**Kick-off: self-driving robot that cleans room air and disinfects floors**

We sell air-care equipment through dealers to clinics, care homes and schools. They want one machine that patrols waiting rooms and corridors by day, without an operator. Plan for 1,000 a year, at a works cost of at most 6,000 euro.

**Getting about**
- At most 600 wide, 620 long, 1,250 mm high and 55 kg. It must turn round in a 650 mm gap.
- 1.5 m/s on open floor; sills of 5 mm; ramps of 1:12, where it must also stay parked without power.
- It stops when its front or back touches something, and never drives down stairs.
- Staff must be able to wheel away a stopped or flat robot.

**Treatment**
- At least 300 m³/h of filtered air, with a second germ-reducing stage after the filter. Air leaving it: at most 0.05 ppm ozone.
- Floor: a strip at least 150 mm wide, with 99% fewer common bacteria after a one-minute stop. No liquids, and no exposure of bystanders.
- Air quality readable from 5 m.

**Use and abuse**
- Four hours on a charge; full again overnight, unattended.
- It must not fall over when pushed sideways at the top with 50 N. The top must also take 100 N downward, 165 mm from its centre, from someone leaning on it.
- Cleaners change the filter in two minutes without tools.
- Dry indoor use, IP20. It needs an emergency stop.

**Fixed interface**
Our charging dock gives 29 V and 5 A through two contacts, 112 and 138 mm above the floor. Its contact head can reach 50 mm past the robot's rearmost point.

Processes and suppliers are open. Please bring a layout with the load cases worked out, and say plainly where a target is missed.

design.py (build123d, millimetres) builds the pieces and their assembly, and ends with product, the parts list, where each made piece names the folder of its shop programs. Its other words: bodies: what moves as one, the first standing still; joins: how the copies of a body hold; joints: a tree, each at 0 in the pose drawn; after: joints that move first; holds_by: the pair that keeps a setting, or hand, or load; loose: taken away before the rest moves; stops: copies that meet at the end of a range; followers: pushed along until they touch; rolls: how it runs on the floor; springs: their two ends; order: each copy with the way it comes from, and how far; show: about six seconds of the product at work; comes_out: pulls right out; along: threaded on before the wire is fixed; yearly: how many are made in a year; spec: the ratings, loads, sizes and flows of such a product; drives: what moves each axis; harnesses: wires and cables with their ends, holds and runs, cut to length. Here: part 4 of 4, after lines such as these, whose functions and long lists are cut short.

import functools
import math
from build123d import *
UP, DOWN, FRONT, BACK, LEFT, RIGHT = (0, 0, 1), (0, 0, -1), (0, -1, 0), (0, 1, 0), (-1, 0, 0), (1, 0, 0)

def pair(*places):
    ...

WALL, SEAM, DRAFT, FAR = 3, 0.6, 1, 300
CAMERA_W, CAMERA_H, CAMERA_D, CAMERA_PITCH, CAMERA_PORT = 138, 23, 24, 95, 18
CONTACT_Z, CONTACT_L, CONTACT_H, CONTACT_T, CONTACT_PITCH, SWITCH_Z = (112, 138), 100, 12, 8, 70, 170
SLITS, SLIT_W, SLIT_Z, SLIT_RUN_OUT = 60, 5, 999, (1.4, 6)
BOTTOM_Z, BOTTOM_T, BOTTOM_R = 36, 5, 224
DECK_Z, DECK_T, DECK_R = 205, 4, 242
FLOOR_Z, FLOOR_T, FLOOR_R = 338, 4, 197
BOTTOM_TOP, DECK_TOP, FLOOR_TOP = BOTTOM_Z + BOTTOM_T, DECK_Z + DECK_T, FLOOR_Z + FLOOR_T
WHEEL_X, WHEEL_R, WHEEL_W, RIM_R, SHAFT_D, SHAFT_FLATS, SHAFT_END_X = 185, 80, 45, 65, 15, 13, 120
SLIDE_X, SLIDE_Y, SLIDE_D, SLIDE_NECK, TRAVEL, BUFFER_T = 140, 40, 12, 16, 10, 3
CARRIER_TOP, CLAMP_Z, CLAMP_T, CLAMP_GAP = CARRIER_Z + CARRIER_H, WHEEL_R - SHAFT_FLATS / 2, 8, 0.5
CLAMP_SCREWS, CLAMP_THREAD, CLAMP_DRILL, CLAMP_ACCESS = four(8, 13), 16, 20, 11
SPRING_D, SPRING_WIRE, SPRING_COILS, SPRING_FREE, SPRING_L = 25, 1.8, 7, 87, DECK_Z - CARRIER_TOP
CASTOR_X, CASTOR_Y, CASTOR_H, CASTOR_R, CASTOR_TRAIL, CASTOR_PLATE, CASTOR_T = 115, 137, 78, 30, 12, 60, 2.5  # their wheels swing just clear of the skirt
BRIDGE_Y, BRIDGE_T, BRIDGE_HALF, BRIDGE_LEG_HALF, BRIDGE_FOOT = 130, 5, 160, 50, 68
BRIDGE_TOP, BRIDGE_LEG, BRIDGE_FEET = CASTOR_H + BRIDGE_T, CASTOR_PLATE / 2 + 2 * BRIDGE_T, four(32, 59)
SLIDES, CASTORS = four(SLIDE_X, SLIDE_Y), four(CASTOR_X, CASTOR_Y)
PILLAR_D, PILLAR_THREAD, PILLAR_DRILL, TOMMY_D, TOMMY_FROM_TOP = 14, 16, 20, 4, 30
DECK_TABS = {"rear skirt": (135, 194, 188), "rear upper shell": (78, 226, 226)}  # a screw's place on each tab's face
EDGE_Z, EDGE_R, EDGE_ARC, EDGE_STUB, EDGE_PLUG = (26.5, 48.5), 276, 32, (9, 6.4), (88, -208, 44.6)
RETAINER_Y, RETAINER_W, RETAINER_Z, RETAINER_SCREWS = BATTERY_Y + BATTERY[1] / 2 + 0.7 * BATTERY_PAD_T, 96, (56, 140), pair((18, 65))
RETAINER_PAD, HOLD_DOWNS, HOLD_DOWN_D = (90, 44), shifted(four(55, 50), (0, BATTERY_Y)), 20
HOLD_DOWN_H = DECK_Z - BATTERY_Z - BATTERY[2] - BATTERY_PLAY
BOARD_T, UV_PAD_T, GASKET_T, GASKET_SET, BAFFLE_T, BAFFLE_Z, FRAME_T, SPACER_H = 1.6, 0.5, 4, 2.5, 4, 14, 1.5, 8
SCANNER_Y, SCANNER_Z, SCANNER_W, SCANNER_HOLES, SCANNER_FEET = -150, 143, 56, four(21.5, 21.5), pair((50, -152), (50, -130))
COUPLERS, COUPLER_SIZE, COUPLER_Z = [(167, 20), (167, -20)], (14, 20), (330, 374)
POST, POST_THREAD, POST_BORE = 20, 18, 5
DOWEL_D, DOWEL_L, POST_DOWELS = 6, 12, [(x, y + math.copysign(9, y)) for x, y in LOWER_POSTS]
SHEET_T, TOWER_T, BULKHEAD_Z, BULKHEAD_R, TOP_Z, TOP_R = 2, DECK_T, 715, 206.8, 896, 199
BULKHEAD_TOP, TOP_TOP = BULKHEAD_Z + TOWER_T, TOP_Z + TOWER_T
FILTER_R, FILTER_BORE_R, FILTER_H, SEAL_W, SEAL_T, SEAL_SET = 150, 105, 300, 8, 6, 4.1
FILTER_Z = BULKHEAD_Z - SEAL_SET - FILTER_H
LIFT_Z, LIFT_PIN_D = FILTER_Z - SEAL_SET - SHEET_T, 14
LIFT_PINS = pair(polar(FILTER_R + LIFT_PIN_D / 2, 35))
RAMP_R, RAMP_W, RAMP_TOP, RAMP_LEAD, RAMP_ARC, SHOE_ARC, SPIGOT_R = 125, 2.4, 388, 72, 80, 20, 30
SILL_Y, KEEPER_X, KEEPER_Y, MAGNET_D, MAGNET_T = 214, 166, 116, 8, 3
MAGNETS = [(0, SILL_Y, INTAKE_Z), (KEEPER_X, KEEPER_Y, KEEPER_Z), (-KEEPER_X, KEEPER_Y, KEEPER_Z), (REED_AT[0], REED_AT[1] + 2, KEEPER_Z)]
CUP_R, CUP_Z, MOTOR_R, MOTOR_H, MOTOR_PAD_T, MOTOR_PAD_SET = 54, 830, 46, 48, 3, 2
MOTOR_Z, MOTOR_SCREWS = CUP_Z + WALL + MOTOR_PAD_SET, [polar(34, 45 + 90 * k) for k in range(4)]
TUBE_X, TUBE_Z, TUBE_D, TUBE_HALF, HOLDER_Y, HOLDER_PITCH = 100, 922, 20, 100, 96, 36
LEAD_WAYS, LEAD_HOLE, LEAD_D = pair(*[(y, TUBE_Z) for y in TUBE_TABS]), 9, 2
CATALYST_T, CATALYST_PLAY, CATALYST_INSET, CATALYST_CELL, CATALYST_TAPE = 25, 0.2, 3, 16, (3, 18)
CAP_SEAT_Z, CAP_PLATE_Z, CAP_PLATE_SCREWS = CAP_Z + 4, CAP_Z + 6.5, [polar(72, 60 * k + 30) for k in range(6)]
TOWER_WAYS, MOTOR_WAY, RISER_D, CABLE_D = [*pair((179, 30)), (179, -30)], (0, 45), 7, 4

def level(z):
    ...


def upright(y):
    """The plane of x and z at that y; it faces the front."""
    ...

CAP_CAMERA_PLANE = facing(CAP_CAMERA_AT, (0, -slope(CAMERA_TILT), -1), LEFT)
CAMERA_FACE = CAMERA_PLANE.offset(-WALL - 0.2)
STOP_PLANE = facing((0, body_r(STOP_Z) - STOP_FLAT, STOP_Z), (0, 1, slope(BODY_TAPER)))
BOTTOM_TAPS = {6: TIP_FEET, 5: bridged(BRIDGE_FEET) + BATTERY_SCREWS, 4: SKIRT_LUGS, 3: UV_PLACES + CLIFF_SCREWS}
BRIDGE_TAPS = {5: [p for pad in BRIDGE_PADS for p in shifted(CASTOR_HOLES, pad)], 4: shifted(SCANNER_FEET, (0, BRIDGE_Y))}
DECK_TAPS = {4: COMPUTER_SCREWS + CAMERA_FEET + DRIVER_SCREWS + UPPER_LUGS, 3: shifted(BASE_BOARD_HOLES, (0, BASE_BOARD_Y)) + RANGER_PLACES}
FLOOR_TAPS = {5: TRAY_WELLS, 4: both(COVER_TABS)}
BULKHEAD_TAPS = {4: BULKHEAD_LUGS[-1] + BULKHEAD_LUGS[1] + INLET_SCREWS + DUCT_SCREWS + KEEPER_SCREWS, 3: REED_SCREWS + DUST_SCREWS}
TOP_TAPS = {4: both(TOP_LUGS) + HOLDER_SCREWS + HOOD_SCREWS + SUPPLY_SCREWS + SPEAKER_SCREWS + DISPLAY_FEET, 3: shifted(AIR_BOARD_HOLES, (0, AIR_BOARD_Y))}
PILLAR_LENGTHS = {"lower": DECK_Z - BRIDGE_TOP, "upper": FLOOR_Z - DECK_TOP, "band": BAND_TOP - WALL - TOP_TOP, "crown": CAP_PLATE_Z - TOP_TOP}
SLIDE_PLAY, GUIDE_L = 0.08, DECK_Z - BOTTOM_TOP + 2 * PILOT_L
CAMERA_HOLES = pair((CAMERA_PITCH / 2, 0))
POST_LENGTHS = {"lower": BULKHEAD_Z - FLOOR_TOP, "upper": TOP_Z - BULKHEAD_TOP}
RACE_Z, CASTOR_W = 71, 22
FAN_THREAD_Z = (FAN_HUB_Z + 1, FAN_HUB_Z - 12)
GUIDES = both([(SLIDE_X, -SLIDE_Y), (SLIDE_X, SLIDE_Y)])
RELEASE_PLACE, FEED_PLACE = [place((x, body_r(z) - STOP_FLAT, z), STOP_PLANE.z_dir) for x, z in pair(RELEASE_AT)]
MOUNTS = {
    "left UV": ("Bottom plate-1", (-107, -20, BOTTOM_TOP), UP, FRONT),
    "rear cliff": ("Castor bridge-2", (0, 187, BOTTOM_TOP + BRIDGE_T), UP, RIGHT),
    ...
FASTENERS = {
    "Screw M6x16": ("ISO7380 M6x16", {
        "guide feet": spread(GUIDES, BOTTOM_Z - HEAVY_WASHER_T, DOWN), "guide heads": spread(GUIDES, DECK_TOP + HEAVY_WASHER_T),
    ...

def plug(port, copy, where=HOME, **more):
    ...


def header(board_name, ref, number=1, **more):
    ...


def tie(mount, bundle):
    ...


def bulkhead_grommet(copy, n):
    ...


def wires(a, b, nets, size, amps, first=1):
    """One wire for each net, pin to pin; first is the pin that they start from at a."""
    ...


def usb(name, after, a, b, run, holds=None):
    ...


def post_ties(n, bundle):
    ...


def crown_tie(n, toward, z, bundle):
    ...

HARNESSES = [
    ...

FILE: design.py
    usb("Cap camera cable", "Air board-1", plug("USB over", "USB coupler-1", Pos(*COUPLERS[1])), plug("camera", "Depth camera-2", Location(CAP_CAMERA_PLANE), after="@cap"),
        [104, "low", 142, "high", 95, "seal", 255, (*TOWER_WAYS[2], TOP_Z), (174, -50, 916), "plate",
         295, (132, -120, 918), (60, -118, 944), (14, -70, 956), (9, -24, 964), "top", 150, (4, 0, 1050), (0, 0, CAP_PLATE_Z), (0, -22, 1098), "cap", 65],
        {**post_ties(1, 4), "seal": bulkhead_grommet("Cable grommet-2", 2), "plate": tie("camera riser", 4), "top": crown_tie(1, 270, 995, 4), "cap": {**tie("cap", 4), "after": "@cap"}}),
    {"name": "Air sensors", "after": "Air board-1", "ends": {"board": header("Air", "J6"), "dust": plug("dust", "Dust sensor-1"), "door": plug("door", "Door switch-1")},
     "holds": {"top": tie("left riser", 3.5), "seal": bulkhead_grommet("Cable grommet-1", 1), "fork": {"at": (*TOWER_WAYS[1], 700), "along": DOWN}, "side": tie("dust side", 3), "front": tie("dust front", 3)},
     "runs": [{"via": ["board", 165, (-64, 120, 944), (-100, 121, 936), (-136, 118, 920), "top", 255, (-174, 48, 918), (*TOWER_WAYS[1], TOP_Z), "seal", 18, "fork"], "cover": "sleeve"},
              ["fork", 135, (-184, 6, 686), (-186, -56, 702), "side", 140, (-108, -126, 704), "front", 75, (-14, -166, 702), "dust"], ["fork", 50, (-183, 46, 686), "door"]],
     "wires": wires("board", "dust", ("+5V", "GND", "DUST_RX", "DUST_TX"), "AWG26", 0.1) + wires("board", "door", ("TOWER", "DOOR"), "AWG26", 0.02, 5)},
    {"name": "Fan lead", "after": "Air board-1", "ends": {"board": header("Air", "J2"), "motor": {"on": "Fan motor-1", "by": "lead", "at": (0, MOTOR_R - 6, MOTOR_Z + MOTOR_H), "out": UP, "row": RIGHT}},
     "runs": [["motor", 85, (*MOTOR_WAY, 910), (0, 55, 936), "board"]], "wires": wires("board", "motor", ("AIR", "GND", "FAN_PWM", "FAN_SPEED"), "AWG22", 2.4)},
    {"name": "Plasma and speaker", "after": "Air board-1",
     "ends": {"treat": header("Air", "J3"), "voice": header("Air", "J8"), "supply": plug("plasma", "Plasma supply-1"), "speaker": plug("speaker", "Speaker-1")}, "holds": {"t": tie("right top", 3)},
     "runs": [["treat", 80, (28, 54, 932), "t"], ["voice", 75, (40, 54, 932), "t"], ["t", 70, "supply"], ["t", 150, (32, -46, 930), (16, -94, 931), "speaker"]],
     "wires": wires("treat", "supply", ("AIR", "PLASMA_LOW"), "AWG22", 0.5) + wires("voice", "speaker", ("SPK_P", "SPK_N"), "AWG26", 0.3)},
    {"name": "Display lead", "after": "Air board-1", "ends": {"board": header("Air", "J4"), "display": header("Display", "J1")}, "holds": {"t": tie("left top", 3)},
     "runs": [{"via": ["board", 80, (-30, 54, 934), "t", 210, (-34, -50, 936), (-6, -135, 966), "display"], "cover": "sleeve"}], "wires": wires("board", "display", ("+5V", "GND", "DATA", "CLOCK", "LATCH"), "AWG26", 0.1)},
    {"name": "Crown lead", "after": "Air board-1", "ends": {"board": header("Air", "J5"), "crown": header("Crown", "J1")}, "holds": {"t": crown_tie(2, -90, 980, 2)},
     "runs": [["board", 105, (-32, 56, 950), "t", 125, (-24, 6, 1010), (-20, 12, 1036), "crown"]], "wires": wires("board", "crown", ("TOWER", "CROWN_LOW"), "AWG24", 0.03)},
    {"name": "Stop lead", "after": "Air board-1",
     "ends": {"board": header("Air", "J7"), "stop": plug("stop", "Stop contacts-1", Location(STOP_PLANE)), "release": plug("release", "Brake release button-1", RELEASE_PLACE),
              "feed": plug("feed", "Brake socket-1", FEED_PLACE)},
     "runs": [["board", 110, (-22, 116, 950), (-6, 136, 958), "stop"], ["board", 110, (-12, 140, 942), (22, 148, 940), "release"],
              ["board", 84, (-24, 140, 944), (-23, 154, 940), "feed"], ["feed", 75, (-12, 162, 916), (12, 162, 916), "release"]],
     "wires": wires("board", "stop", ("TOWER", "STOP_A", "TOWER", "STOP_B"), "AWG26", 0.05) + [
         ["KEY", "board.5", "feed.1", "AWG26 red", 0.6], ["FEED", "feed.2", "release.1", "AWG26 yellow", 0.6],
         ["RELEASE", "board.6", "release.2", "AWG26 grey", 0.6], ["GND", "board.7", "feed.3", "AWG26 black", 0.6]]},
]

# Pieces, joints and order of assembly

def made(material, finish, *names):
    return {name: {"folder": name.lower().replace(" ", "_"), "material": material, "finish": finish} for name in names}


def bought(what, finish, material, grams, threads=()):
    return {"bought": what, "finish": finish, "material": material, "grams": grams, **({"threads": list(threads)} if threads else {})}


PITCHES = {3: 0.5, 4: 0.7, 5: 0.8, 6: 1, 22: 1}


def threads(sizes, plane, depth, male=False):
    return [{"male": male, "d": d, "pitch": PITCHES[d], "from": tuple(plane.from_local_coords((*p, 0))), "to": tuple(plane.from_local_coords((*p, depth)))}
            for d, places in sizes.items() for p in places]


def named(piece, *numbers):
    return [f"{piece}-{n}" for n in numbers]


def put(way, travel, *names):
    return {"put": [n for name in names for n in ([name] if isinstance(name, str) else name)], "from": tuple(way), "travel": travel}


def drive(use):
    """The step that drives the fasteners of one use."""
    for name, (_, uses) in FASTENERS.items():
        numbers = [n for n, job in enumerate((job for job, places in uses.items() for _ in places), 1) if job == use]
        if numbers:
            return put(uses[use][0].z_axis.direction, 22 if "M6" in name or "x12" in name else 15, named(name, *numbers))


def group(name, first, *steps):
    return {"group": name, "steps": [{"put": [first]}, *steps]}


def stick_mounts(plate, way=UP):
    return put(way, 10, [f"Tie mount-{n}" for n, mount in enumerate(MOUNTS.values(), 1) if mount[0] == plate])


CHARCOAL, GRAPHITE, WHITE, BLACK = "#38393d plastic", "#494c52 plastic", "#f1f1ee plastic", "black plastic"
HUB_MOTOR = "hub servo motor 24 V 100 W, 160 x 45 tyre, two 6002 bearings, Hall sensors, 4096-count encoder and spring-applied brake 2.5 N m"
CASTOR = "swivel plate castor 60 mm, ball race, polyurethane tread, 25 kg"
FAN_MOTOR = "brushless fan motor 24 V 60 W with driver, ball bearings and speed output"
STOP = "emergency stop switch 22 mm, two NC contacts, 24 V 3 A"
PIECES = {
    **made("aluminium 5052-H32", "aluminium", "Tower floor", "Bulkhead", "Top plate", "Cap plate", "Lift plate"),
    **made("aluminium 5052-H32", "black anodised aluminium", "Deck"),
    **made("aluminium 6061-T6", "aluminium", "Lower pillar", "Upper pillar", "Band pillar", "Crown pillar", "Carrier", "Guide"),
    **made("aluminium 6063-T6", "aluminium", "Lower post", "Upper post"),
    **made("mild steel S235", "zinc steel", "Bottom plate", "Castor bridge"),
    **made("steel C45", "zinc steel", "Shaft clamp"),
    **made("galvanised steel DX51D", "zinc steel", "Battery tray", "Battery retainer", "Scanner shelf", "Camera bracket", "Cap camera bracket", "Display bracket", "Angle"),
    **made("stainless steel 304", "stainless steel", "UV frame"),
    **made("spring steel", "blackened steel", "Spring"),
    **made("brass C360", "nickel", "Contact strip"),
    **made("brass C360", "brass", "Impeller hub"),
    **made("PC-ABS", CHARCOAL, "Front skirt", "Rear skirt", "Hatch", "Front upper shell", "Rear upper shell", "Shoulder cover"),
    **made("PC-ABS V0", GRAPHITE, "Display band", "Outlet grille"),
    **made("ABS", GRAPHITE, "Cap base", "Cap lid"),
    **made("ABS", WHITE, "Front shell", "Rear shell", "Filter door", "Filter tray"),
    **made("ABS", BLACK, "Neck"),
    **made("acetal (POM)", BLACK, "Filter seat"),
    **made("ABS V0", BLACK, "Fan guard", "Inlet ring", "Fan duct", "Impeller", "Impeller shroud"),
    **made("PC-ABS V0", BLACK, "Plasma hood"),
    **made("PBT-GF30 V0", BLACK, "Tube holder"),
    **made("PC", "#dfe3ff plastic", "Shoulder lens"),
    **made("PC", "#e8ecf2 plastic", "Light guide"),
    **made("PC", "#5560ff plastic", "Light cone"),
    **made("rubber EPDM", "black rubber", "UV baffle"),
    **made("silicone", "white rubber", "UV pad"),
    **made("foam", "white foam", "UV gasket"),  # closed-cell silicone sponge
    **made("foam", "dark grey foam", "Filter seal", "Battery pad", "Retainer pad", "Motor pad", "Duct seal", "Hood seal"),  # closed-cell EPDM
    **made("foam", "black foam", "Display mask"),
    **made("FR4", "green", "Base board", "Air board", "Display board", "Crown board", "UV board"),
    "Hub stator": bought(HUB_MOTOR, "steel", "steel", 1450),
    "Hub brake": bought(HUB_MOTOR, "steel", "steel", 300),
    "Hub rotor": bought(HUB_MOTOR, "aluminium", "aluminium", 1000),
    "Hub bearing": bought(HUB_MOTOR, "steel", "steel", 30),
    "Tyre": bought(HUB_MOTOR, "black rubber", "rubber", 350),
    "Castor plate": bought(CASTOR, "zinc steel", "steel", 110),
    "Castor fork": bought(CASTOR, "zinc steel", "steel", 85),
    "Castor wheel": bought(CASTOR, "grey plastic", "PA6", 80),
    "Anti-tip foot": bought("nylon glide foot 20 x 28 with M6 stud", BLACK, "PA6", 13, threads({6: [(0, 0)]}, level(0), BOTTOM_T + 1, True)),
    "Dowel": {"bought": f"ISO2338 {DOWEL_D}x{DOWEL_L}"},
    "Bush": bought("flanged polymer plain bush 12 x 14 x 15", "dark grey plastic", "acetal (POM)", 1),
    "Buffer": bought("rubber washer 11.5 x 16 x 3", "black rubber", "rubber", 0.3),
    "Battery": bought("LiFePO4 battery pack 25.6 V 30 Ah with protection (BMS), thermistor and XT60 socket", "#2f6fb5 plastic", "ABS", 7000),
    "Battery hold-down": {"bought": f"FOOT {HOLD_DOWN_D}x{HOLD_DOWN_H}"},
    "Motor driver": bought("dual hub servo driver 24 V 2 x 15 A, CANopen, with enable input, two brake outputs and a 24 V brake release input that feeds them without its supply", "black paint", "aluminium", 400),
    "Computer": bought("fanless navigation computer 24 V 20 W with Wi-Fi, Ethernet and USB", "black paint", "aluminium", 700),
    "Scanner": bought("time-of-flight laser scanner 20 m, USB 5 V 2 W", BLACK, "PC", 150, threads({3: SCANNER_HOLES}, level(SCANNER_Z), 6)),
    "Depth camera": bought("depth camera, USB 5 V 2.5 W", "#26272b plastic", "aluminium", 110, threads({3: CAMERA_HOLES}, level(-CAMERA_D), 6)),
    "Range sensor": bought("infrared range sensor 5 V 0.2 W, analogue output", BLACK, "ABS", 8),
    "Cliff sensor": bought("infrared cliff sensor 5 V 0.1 W, analogue output", BLACK, "ABS", 4),
    "Lift switch": bought("inductive proximity switch 5 V 0.05 W, PNP, normally closed, 4 mm on all metals", "#d9a521 plastic", "PBT-GF30", 5),
    "Safety edge": bought("self-adhesive foam safety edge switch 22 x 45 x 560, 3 mm to switch, 8k2 end resistor, 24 V 10 mA, with studs and socket", "black rubber", "rubber", 150),
    "Sonar": bought("snap-in ultrasonic range sensor 5 V 0.1 W", BLACK, "ABS", 8),
    "Dock receiver": bought("snap-in infrared dock beacon sensor 5 V 0.05 W", BLACK, "PC", 3),
    "Ozone catalyst": bought("manganese dioxide honeycomb cut to 206 x 93 x 25, 80 channels a cm2", "black paint", "aluminium", 180),
    "Catalyst seal": bought("self-adhesive EPDM foam tape 3 x 18", "dark grey foam", "foam", 4),
    "Bulkhead seal": bought("self-adhesive EPDM foam tape 6 x 6", "dark grey foam", "foam", 5),
    "Dust sensor": bought("laser dust and gas sensor 5 V 0.5 W", "#2f6fb5 plastic", "ABS", 42),
    "Door switch": bought("reed switch 30 V 0.5 A", BLACK, "ABS", 8),
    "Speaker": bought("boxed loudspeaker 8 ohm 1 W", BLACK, "ABS", 35),
    "Light strip": bought("adhesive LED strip 24 V 3 W with socket", "white plastic", "PET", 10),
    "Quartz window": bought("quartz glass 200 x 22 x 2", "clear", "glass", 19),
    "Filter": bought("filter cartridge 300 x 210 x 300: mesh, HEPA H13 and carbon between ABS end rings", "#1e1e20 plastic", "ABS", 2200),
    "Fan motor": bought(FAN_MOTOR, "zinc steel", "steel", 800, threads({4: MOTOR_SCREWS}, level(0), 8)),
    "Fan rotor": bought(FAN_MOTOR, "steel", "steel", 330, threads({6: [(0, 0)]}, level(FAN_THREAD_Z[0]), FAN_THREAD_Z[1] - FAN_THREAD_Z[0], True)),
    "Fan key": bought("parallel key DIN 6885 A 2 x 2 x 10", "steel", "steel", 0.3),
    "Plasma tube": bought("quartz barrier discharge tube 20 x 200, 3 kV 5 W", "stainless steel", "glass", 60),
    "Plasma supply": bought("potted plasma supply 24 V 12 W, two 3 kV outputs", BLACK, "PBT-GF30", 140),
    "Tower connector": bought("snap-in panel coupler, Micro-Fit 2x5", BLACK, "PA6", 14),
    "USB coupler": bought("snap-in panel coupler, USB-C", BLACK, "PA6", 14),
    "Stop button": bought(STOP, "#c0281e plastic", "PA6", 20, threads({22: [(0, 0)]}, level(0), -14, True)),
    "Stop contacts": bought(STOP, BLACK, "PA6", 25, threads({22: [(0, 0)]}, level(-WALL), -13)),
    "Brake release button": bought("snap-in push button switch 12 mm, momentary, 24 V 2 A, with socket", "#d9a521 plastic", "PA6", 5),
    "Brake socket": bought("snap-in DC power socket 5.5 x 2.1 for a 12 mm hole, 24 V 2 A, with break contact on the sleeve", BLACK, "PA6", 5),
    "Power switch": {"bought": "SWITCH rocker"},
    "Grommet": bought("rubber grommet 20 x 24 x 4", "black rubber", "rubber", 3),
    "Riser grommet": bought(f"split sealing grommet {RISER_D} x 24 x 4", "black rubber", "rubber", 4),
    "Cable grommet": bought(f"split sealing grommet {CABLE_D} x 24 x 4", "black rubber", "rubber", 4),
    "Lead grommet": bought(f"split silicone grommet {LEAD_D} x 9 x 2.5", "white rubber", "silicone", 0.6),
    "Blind grommet": bought("blind silicone grommet 9 x 2.5", "white rubber", "silicone", 0.7),
    "Tie mount": bought("adhesive cable tie mount 19 x 19", "white plastic", "PA6", 1),
    "Magnet": {"bought": f"MAGNET {MAGNET_D}x{MAGNET_T}"},
    "Insert": {"bought": "INSERT M3x4"},
    **{name: {"bought": standard} for name, (standard, _) in FASTENERS.items()},
    **{name: bought(FASTENERS[name][0], "brass", "brass", grams) for name, grams in (("UV sleeve", 0.4), ("Contact sleeve", 0.6), ("Fan sleeve", 1), ("Shell sleeve", 1))},
    "Heavy washer": bought(FASTENERS["Heavy washer"][0], "zinc steel", "steel", 4.6),
    "Board spacer": bought(FASTENERS["Board spacer"][0], "brass", "brass", 1.3, threads({3: [(0, 0)]}, level(0), -4, True) + threads({3: [(0, 0)]}, level(SPACER_H), -6)),
}


def both_ends(length, depth):
    return threads({6: [(0, 0)]}, level(0), depth) + threads({6: [(0, 0)]}, level(length), -depth)


TAPPED = {
    "Bottom plate": threads(BOTTOM_TAPS, level(BOTTOM_TOP), -BOTTOM_T),
    "Castor bridge": threads(BRIDGE_TAPS, level(BRIDGE_TOP), -BRIDGE_T) + threads({5: RETAINER_SCREWS}, upright(-BRIDGE_LEG), -BRIDGE_T),
    "Deck": threads(DECK_TAPS, level(DECK_TOP), -DECK_T) + [thread for x, y, z in DECK_TABS.values() for thread in threads({4: pair((x, z))}, upright(y), DECK_T)],
    "Tower floor": threads(FLOOR_TAPS, level(FLOOR_TOP), -FLOOR_T),
    "Bulkhead": threads(BULKHEAD_TAPS, level(BULKHEAD_TOP), -TOWER_T),
    "Top plate": threads(TOP_TAPS, level(TOP_TOP), -TOWER_T),
    "Carrier": threads({6: CLAMP_SCREWS}, level(CLAMP_Z + CLAMP_GAP), CLAMP_THREAD),
    "Contact strip": threads({4: pair((CONTACT_PITCH / 2, 0))}, upright(0), -CONTACT_T),
    "Guide": both_ends(GUIDE_L, PILLAR_THREAD),
    **{f"{kind.title()} pillar": both_ends(length, PILLAR_THREAD) for kind, length in PILLAR_LENGTHS.items()},
    **{f"{kind.title()} post": both_ends(length, POST_THREAD) for kind, length in POST_LENGTHS.items()},
}

HANDS = (("right", 1), ("left", 2))
CASTOR_NAMES = [f"{end} {hand} castor" for end in ("front", "rear") for hand, _ in HANDS]
SEAT_TURN = SHOE_ARC - RAMP_ARC


def drive_unit(hand, n):
    """One wheel on its carrier, lowered in before its two guides."""
    a, b = 2 * n - 1, 2 * n
    return [group(f"{hand} carrier", f"Carrier-{n}", put(UP, 20, named("Bush", a, b)), put(DOWN, 20, named("Bush", a + 4, b + 4)),
                  put(DOWN, 120, f"Hub stator-{n}", f"Hub brake-{n}", f"Hub rotor-{n}", f"Tyre-{n}", named("Hub bearing", a, b)), put(DOWN, 30, f"Shaft clamp-{n}"), drive(f"{hand} clamp")),
            put(UP, 170, f"@{hand} carrier")]


def castor_unit(end, n):
    a, b = 2 * n - 1, 2 * n
    return [group(f"{end} bridge", f"Castor bridge-{n}", put(UP, 20, named("Lower pillar", a, b)), drive(f"{end} pillar feet"),
                  *[put(DOWN, 60, f"Castor plate-{k}", f"Castor fork-{k}", f"Castor wheel-{k}") for k in (a, b)], drive(f"{end} castors"), stick_mounts(f"Castor bridge-{n}")),
            put(UP, 120, f"@{end} bridge")]


ORDER = [
    {"put": ["Bottom plate-1"]},
    *[put(DOWN, 30, named(piece, 1, 2)) for piece in ("UV pad", "UV board", "UV gasket", "Quartz window", "UV baffle")],
    drive("UV sleeves"), put(DOWN, 30, named("UV frame", 1, 2)), drive("UV bars"),
    put(UP, 20, named("Cliff sensor", *range(1, 7)), named("Lift switch", 1, 2)), drive("cliff sensors"), put(DOWN, 10, named("Anti-tip foot", *range(1, 9))),
    *castor_unit("front", 1), *castor_unit("rear", 2), drive("bridges"),
    put(UP, 80, "Battery tray-1"), drive("battery tray"), put(UP, 80, "Battery pad-1"),
    put(UP, 20, named("Buffer", 1, 2, 3, 4)), *drive_unit("right", 1), *drive_unit("left", 2),
    *[step for n in range(1, 5) for step in (group(f"guide {n}", f"Guide-{n}", put(DOWN, 80, f"Buffer-{n + 4}")), put(UP, 170, f"@guide {n}"))],
    drive("guide foot washers"), drive("guide feet"), put(UP, 110, named("Spring", 1, 2, 3, 4)), stick_mounts("Bottom plate-1"),
    group("scanner", "Scanner shelf-1", put(UP, 20, "Scanner-1"), drive("scanner")), put(UP, 130, "@scanner"), drive("scanner shelf"),
    group("deck", "Deck-1", put(UP, 20, named("Upper pillar", *range(1, 7))), drive("upper pillar feet"), put(UP, 20, named("Grommet", *range(1, 8))), stick_mounts("Deck-1"),
          put(DOWN, 10, named("Battery hold-down", 1, 2, 3, 4))),
    put(UP, 40, "@deck"), drive("guide head washers"), drive("guide heads"), drive("deck"), put(UP, 140, "Motor driver-1"), drive("driver"),
    drive("base board spacers"), put(UP, 140, "Base board-1"), drive("base board"), put(UP, 140, "Computer-1"), drive("computer"),
    group("camera", "Camera bracket-1", put(CAMERA_FACE.z_dir, 20, "Depth camera-1"), drive("camera")), put(UP, 40, "@camera"), drive("camera bracket"),
    put(UP, 20, named("Range sensor", 1, 2)), drive("range sensors"),
    group("tower floor", "Tower floor-1", put(UP, 20, named("Dowel", 1, 2, 3, 4)), put(UP, 20, named("Lower post", 1, 2, 3, 4)), drive("lower post feet"), put(UP, 20, "Tower connector-1", "USB coupler-1"),
          stick_mounts("Tower floor-1", DOWN)),
    put(UP, 40, "@tower floor"), drive("tower floor"),
    put(FRONT, 250, "Front upper shell-1"), drive("front upper shell"),
    group("front skirt", "Front skirt-1", put(FRONT, 20, "Insert-6"), put(FRONT, 30, "Hatch-1"), drive("hatch"), put(FRONT, 200, "Safety edge-1")),
    put(FRONT, 250, "@front skirt"), drive("front skirt"),
    *[step for (hand, n), out in zip(HANDS, (RIGHT, LEFT)) for step in (
        group(f"{hand} cover", f"Shoulder cover-{n}", put(out, 220, f"Light strip-{n}"), put(DOWN, 40, f"Shoulder lens-{n}")), put(UP, 420, f"@{hand} cover"))],
    drive("shoulder covers"), put(UP, 380, "Neck-1"),
    group("tray", "Filter tray-1", put(UP, 30, named("Angle", 1, 2)), drive("sills")), put(UP, 380, "@tray"), drive("filter tray"),
    group("bulkhead", "Bulkhead-1", put(UP, 20, named("Upper post", 1, 2, 3, 4)), drive("upper post feet"), put(UP, 20, "Bulkhead seal-1"), stick_mounts("Bulkhead-1", DOWN),
          put(DOWN, 20, named("Angle", 3, 4)), drive("keepers"), put(DOWN, 20, "Dust sensor-1", "Door switch-1"), drive("air sensors"),
          put(UP, 190, "Fan guard-1"), put(UP, 190, "Inlet ring-1"), drive("inlet")),
    put(UP, 40, "@bulkhead"), drive("bulkhead"),
    group("impeller", "Impeller hub-1", put(UP, 20, "Impeller-1"), put(DOWN, 20, "Impeller shroud-1")),
    group("fan", "Fan duct-1", put(UP, 80, "Motor pad-1"), put(UP, 120, "Fan motor-1", "Fan rotor-1"), drive("motor sleeves"), drive("motor washers"), drive("fan motor"),
          put(RIGHT, 10, "Fan key-1"), put(DOWN, 120, "@impeller"), drive("impeller washer"), drive("impeller nut")),
    put(UP, 190, "@fan"), drive("duct"),
    group("top plate", "Top plate-1", put(UP, 20, named("Band pillar", 1, 2, 3, 4), named("Crown pillar", 1, 2, 3)), drive("top pillar feet"),
          put(UP, 20, named("Grommet", 8, 9, 10, 11)), stick_mounts("Top plate-1"), put(DOWN, 20, "Duct seal-1")),
    put(UP, 40, "@top plate"), drive("top plate"),
    *[step for hand, n in HANDS for step in (
        group(f"{hand} plasma", f"Plasma tube-{n}", put(FRONT, 20, f"Tube holder-{n}"), put(BACK, 20, f"Tube holder-{n + 2}")), put(UP, 100, f"@{hand} plasma"))],
    drive("tube holders"), put(UP, 100, "Plasma supply-1", "Speaker-1"), drive("supply and speaker"),
    put(UP, 100, named("Hood seal", 1, 2)), put(UP, 100, named("Plasma hood", 1, 2)), drive("hoods"),
    *[step for (hand, n), inside in zip(HANDS, (LEFT, RIGHT)) for step in (
        put(inside, 8, named("Lead grommet", 2 * n - 1, 2 * n), named("Blind grommet", 2 * n - 1, 2 * n)),
        group(f"{hand} catalyst", f"Ozone catalyst-{n}", put(UP, 30, f"Catalyst seal-{n}")), put(UP, 40, f"@{hand} catalyst"))],
    group("display", "Display bracket-1", drive("display board spacers"), drive("display nuts"), put(FRONT, 20, "Display board-1"), drive("display board"), put(FRONT, 20, "Display mask-1")),
    put(UP, 100, "@display"), drive("display bracket"),
    drive("air board spacers"), put(UP, 100, "Air board-1"), drive("air board"), put(UP, 20, "Riser grommet-1", named("Cable grommet", 1, 2)),
    put(FRONT, 240, "Front shell-1"), drive("front waist sleeves"), drive("front waist"), drive("shell foot"),
    *[{"put": [name], "path": [[0, 0, 50], [0, 400, 0]]} for name in ("Filter seat-1", "Lift plate-1")],
    group("filter", "Filter-1", put(DOWN, 20, "Filter seal-1"), put(UP, 20, "Filter seal-2")), put(BACK, 400, "@filter"),
    put(BACK, 220, "Rear shell-1"), drive("rear waist sleeves"), drive("rear waist"), drive("shell tops"),
    group("band", "Display band-1", put(BACK, 30, "Light guide-1"), put(STOP_PLANE.z_dir, 30, "Stop button-1", "Brake release button-1", "Brake socket-1"), put(-STOP_PLANE.z_dir, 30, "Stop contacts-1")),
    put(UP, 180, "@band"), put(UP, 100, "Outlet grille-1"), drive("grille washers"), drive("grille"), put(UP, 60, "Light cone-1"),
    group("cap camera", "Cap camera bracket-1", put(CAP_CAMERA_PLANE.z_dir, 30, "Depth camera-2"), drive("cap camera")),
    group("cap", "Cap base-1", put(DOWN, 20, "Crown board-1"), drive("crown board"), put(UP, 30, "@cap camera"), drive("cap bracket"), drive("cap bracket nuts"),
          put(UP, 30, "Cap plate-1"), drive("cap plate"), put(UP, 20, "Grommet-12"), stick_mounts("Cap plate-1")),
    put(UP, 40, "@cap"), drive("cap"),
    group("lid", "Cap lid-1", put(DOWN, 20, named("Insert", *range(1, 6)))), put(UP, 50, "@lid"), drive("cap lid"),
    group("door", "Filter door-1", put(FRONT, 20, named("Magnet", 1, 2, 3, 4))), put(BACK, 240, "@door"),
    put(BACK, 320, "Battery-1"), group("retainer", "Battery retainer-1", put(FRONT, 10, "Retainer pad-1")), put(BACK, 150, "@retainer"), drive("battery retainer"),
    group("rear skirt", "Rear skirt-1", put(BACK, 40, "Power switch-1", named("Sonar", 1, 2), "Dock receiver-1"), put(BACK, 200, "Safety edge-2"), stick_mounts("Rear skirt-1", FRONT),
          put(BACK, 30, named("Contact strip", 1, 2)), drive("contact sleeves"), drive("contact washers"), drive("contacts")),
    put(BACK, 250, "@rear skirt"), drive("rear skirt"), put(BACK, 250, "Rear upper shell-1"), drive("rear upper shell"),
]

product = {
    "name": "Air and floor disinfection robot",
    "yearly": 1000,
    "pieces": {name: {**piece, **({"threads": TAPPED[name]} if name in TAPPED else {})} for name, piece in PIECES.items()},
    "bodies": {
        "chassis": ["Bottom plate-1"],
        **{f"{hand} carrier": [f"Carrier-{n}", f"Shaft clamp-{n}", f"Hub stator-{n}", f"Hub brake-{n}", *named("Bush", 2 * n - 1, 2 * n, 2 * n + 3, 2 * n + 4), *drive(f"{hand} clamp")["put"]] for hand, n in HANDS},
        **{f"{hand} wheel": [f"Hub rotor-{n}", f"Tyre-{n}", *named("Hub bearing", 2 * n - 1, 2 * n)] for hand, n in HANDS},
        **{f"{name} fork": [f"Castor fork-{n}"] for n, name in enumerate(CASTOR_NAMES, 1)},
        **{f"{name} wheel": [f"Castor wheel-{n}"] for n, name in enumerate(CASTOR_NAMES, 1)},
        "fan": ["Fan rotor-1", "Fan key-1", "Impeller hub-1", "Impeller-1", "Impeller shroud-1", "Washer-1", "Fan nut-1"],
        "filter seat": ["Filter seat-1"],
        "lift plate": ["Lift plate-1"],
        "filter": ["Filter-1", *named("Filter seal", 1, 2)],
        "filter door": ["Filter door-1", *named("Magnet", 1, 2, 3, 4)],
    },

    "joins": [
        *[[f"Bush-{k}", f"Carrier-{n}", "press"] for _, n in HANDS for k in (2 * n - 1, 2 * n, 2 * n + 3, 2 * n + 4)],
        *[[f"Buffer-{n + 4}", f"Guide-{n}", "press"] for n in range(1, 5)],
        *[[f"Battery hold-down-{n}", "Deck-1", "glue"] for n in range(1, 5)], ["Retainer pad-1", "Battery retainer-1", "glue"],
        *[join for n in (1, 2) for join in ([f"Hood seal-{n}", "Top plate-1", "glue"], [f"Catalyst seal-{n}", f"Ozone catalyst-{n}", "glue"])],
        ["Bulkhead seal-1", "Bulkhead-1", "glue"], ["Impeller-1", "Impeller hub-1", "overmould"], ["Brake release button-1", "Display band-1", "snap"], ["Brake socket-1", "Display band-1", "snap"],
        *[[f"{piece}-{n}", f"Shoulder cover-{n}", "glue"] for piece in ("Shoulder lens", "Light strip") for n in (1, 2)],
        *[[f"Filter seal-{n}", "Filter-1", "glue"] for n in (1, 2)],
        *[[f"Magnet-{n}", "Filter door-1", "glue"] for n in range(1, 5)],
        *[[f"Insert-{n}", "Cap lid-1", "press"] for n in range(1, 6)], ["Insert-6", "Front skirt-1", "press"],  # knurled and melted in
        *[[f"Tie mount-{n}", mount[0], "glue"] for n, mount in enumerate(MOUNTS.values(), 1)],
        ["Tower connector-1", "Tower floor-1", "snap"], ["USB coupler-1", "Tower floor-1", "snap"], ["Power switch-1", "Rear skirt-1", "snap"],
        ["Impeller shroud-1", "Impeller-1", "weld"], ["Light guide-1", "Display band-1", "glue"], ["Battery pad-1", "Battery tray-1", "glue"],
        *[[f"Dowel-{n}", "Tower floor-1", "press"] for n in range(1, 5)],
        *[[sensor, "Rear skirt-1", "snap"] for sensor in ("Sonar-1", "Sonar-2", "Dock receiver-1")],
        ["Safety edge-1", "Front skirt-1", "glue"], ["Safety edge-2", "Rear skirt-1", "glue"], ["Duct seal-1", "Top plate-1", "glue"], ["Display mask-1", "Display board-1", "glue"],
    ],
    "joints": [
        *[joint for (hand, _), side in zip(HANDS, (1, -1)) for joint in (
            {"name": f"{hand} suspension", "type": "slide", "on": "chassis", "moves": f"{hand} carrier", "at": [side * SLIDE_X, side * SLIDE_Y, WHEEL_R], "axis": UP, "range": [-TRAVEL, TRAVEL]},
            {"name": f"{hand} wheel", "type": "hinge", "on": f"{hand} carrier", "moves": f"{hand} wheel", "at": [side * WHEEL_X, 0, WHEEL_R], "axis": RIGHT})],
        *[joint for name, (x, y) in zip(CASTOR_NAMES, CASTORS) for joint in (
            {"name": f"{name} swivel", "type": "hinge", "on": "chassis", "moves": f"{name} fork", "at": [x, y, RACE_Z], "axis": UP},
            {"name": f"{name} wheel", "type": "hinge", "on": f"{name} fork", "moves": f"{name} wheel", "at": [x, y + CASTOR_TRAIL, CASTOR_R], "axis": RIGHT})],
        {"name": "fan", "type": "hinge", "on": "chassis", "moves": "fan", "at": [0, 0, MOTOR_Z], "axis": UP},
        {"name": "filter seat", "type": "screw", "on": "chassis", "moves": "filter seat", "at": [0, 0, RAMP_TOP], "axis": UP, "pitch": RAMP_LEAD, "range": [SEAT_TURN, 0],
         "holds_by": ["Filter seat-1", "Filter tray-1"]},
        {"name": "lift plate", "type": "slide", "on": "chassis", "moves": "lift plate", "at": [*LIFT_PINS[0], LIFT_Z], "axis": UP, "range": [SEAT_TURN * RAMP_LEAD / 360, 0]},
        {"name": "filter door", "type": "slide", "on": "chassis", "moves": "filter door", "at": MAGNETS[0], "axis": BACK, "range": [0, 600], "loose": True},  # it sticks to three keepers by its magnets
        {"name": "filter", "type": "slide", "on": "lift plate", "moves": "filter", "at": [0, 0, FILTER_Z], "axis": BACK, "range": [0, 400],
         "comes_out": True, "after": {"filter seat": SEAT_TURN}},  # it has no guide: it stands on the lowered plate and is lifted out
    ],
    "followers": [{"joint": "lift plate", "between": ["Lift plate-1", "Filter seat-1"], "toward": -1}],
    "stops": [{"joint": f"{hand} suspension", "at": at, "between": [f"Bush-{2 * n + bush}", f"Buffer-{2 * n + buffer}"]}
              for hand, n in HANDS for at, bush, buffer in ((TRAVEL, 0, 4), (-TRAVEL, 4, 0))],
    "springs": [{"copy": f"Spring-{n}", "from": ["chassis", [x, y, DECK_Z]], "to": ["right carrier" if x > 0 else "left carrier", [x, y, DECK_Z - SPRING_L]]} for n, (x, y) in enumerate(GUIDES, 1)],
    "rolls": {"along": FRONT, "wheels": [*[[f"{hand} wheel", f"Tyre-{n}"] for hand, n in HANDS], *[[f"{name} wheel", f"Castor wheel-{n}"] for n, name in enumerate(CASTOR_NAMES, 1)]]},
    "drives": [*[{"joint": f"{hand} wheel", "by": [f"Hub stator-{n}", f"Hub rotor-{n}"], "rated": 3.2, "peak": 4.7, "speed": 1080, "brake": True} for hand, n in HANDS],
               {"joint": "fan", "by": ["Fan motor-1", "Fan rotor-1"], "rated": 0.3, "peak": 0.45, "speed": 10800, "brake": False}],
    "harnesses": HARNESSES,
    "order": ORDER,
    "show": [{"move": {"fan": 720}, "seconds": 0.5}, {"move": {"roll": 600, "fan": 2880}, "seconds": 2},
             {"light": True, "seconds": 0.5}, {"move": {"fan": 3960}, "seconds": 1},  # the floor gets its UV dose while the robot stands and cleans the air
             {"move": {"roll": 520, "fan": 5040, **{f"{name} swivel": 180 for name in CASTOR_NAMES}}, "seconds": 1}, {"move": {"roll": 100, "fan": 6480}, "seconds": 1.5}],
    "spec": {"size": [502, 2 * EDGE_R, 1130], "grams": 46000,
             "volts": 25.6, "watts": 140, "ip": 20, "run_hours": 4,
             "loads": [{"on": "Cap lid-1", "newtons": 100, "way": DOWN, "at": [0, 165, 1125]}],
             "flows": [{"of": "air", "in": [0, 0, FILTER_Z + FILTER_H / 2], "out": [TUBE_X, 0, SLIT_Z + CATALYST_T], "bore": 5}]},
}
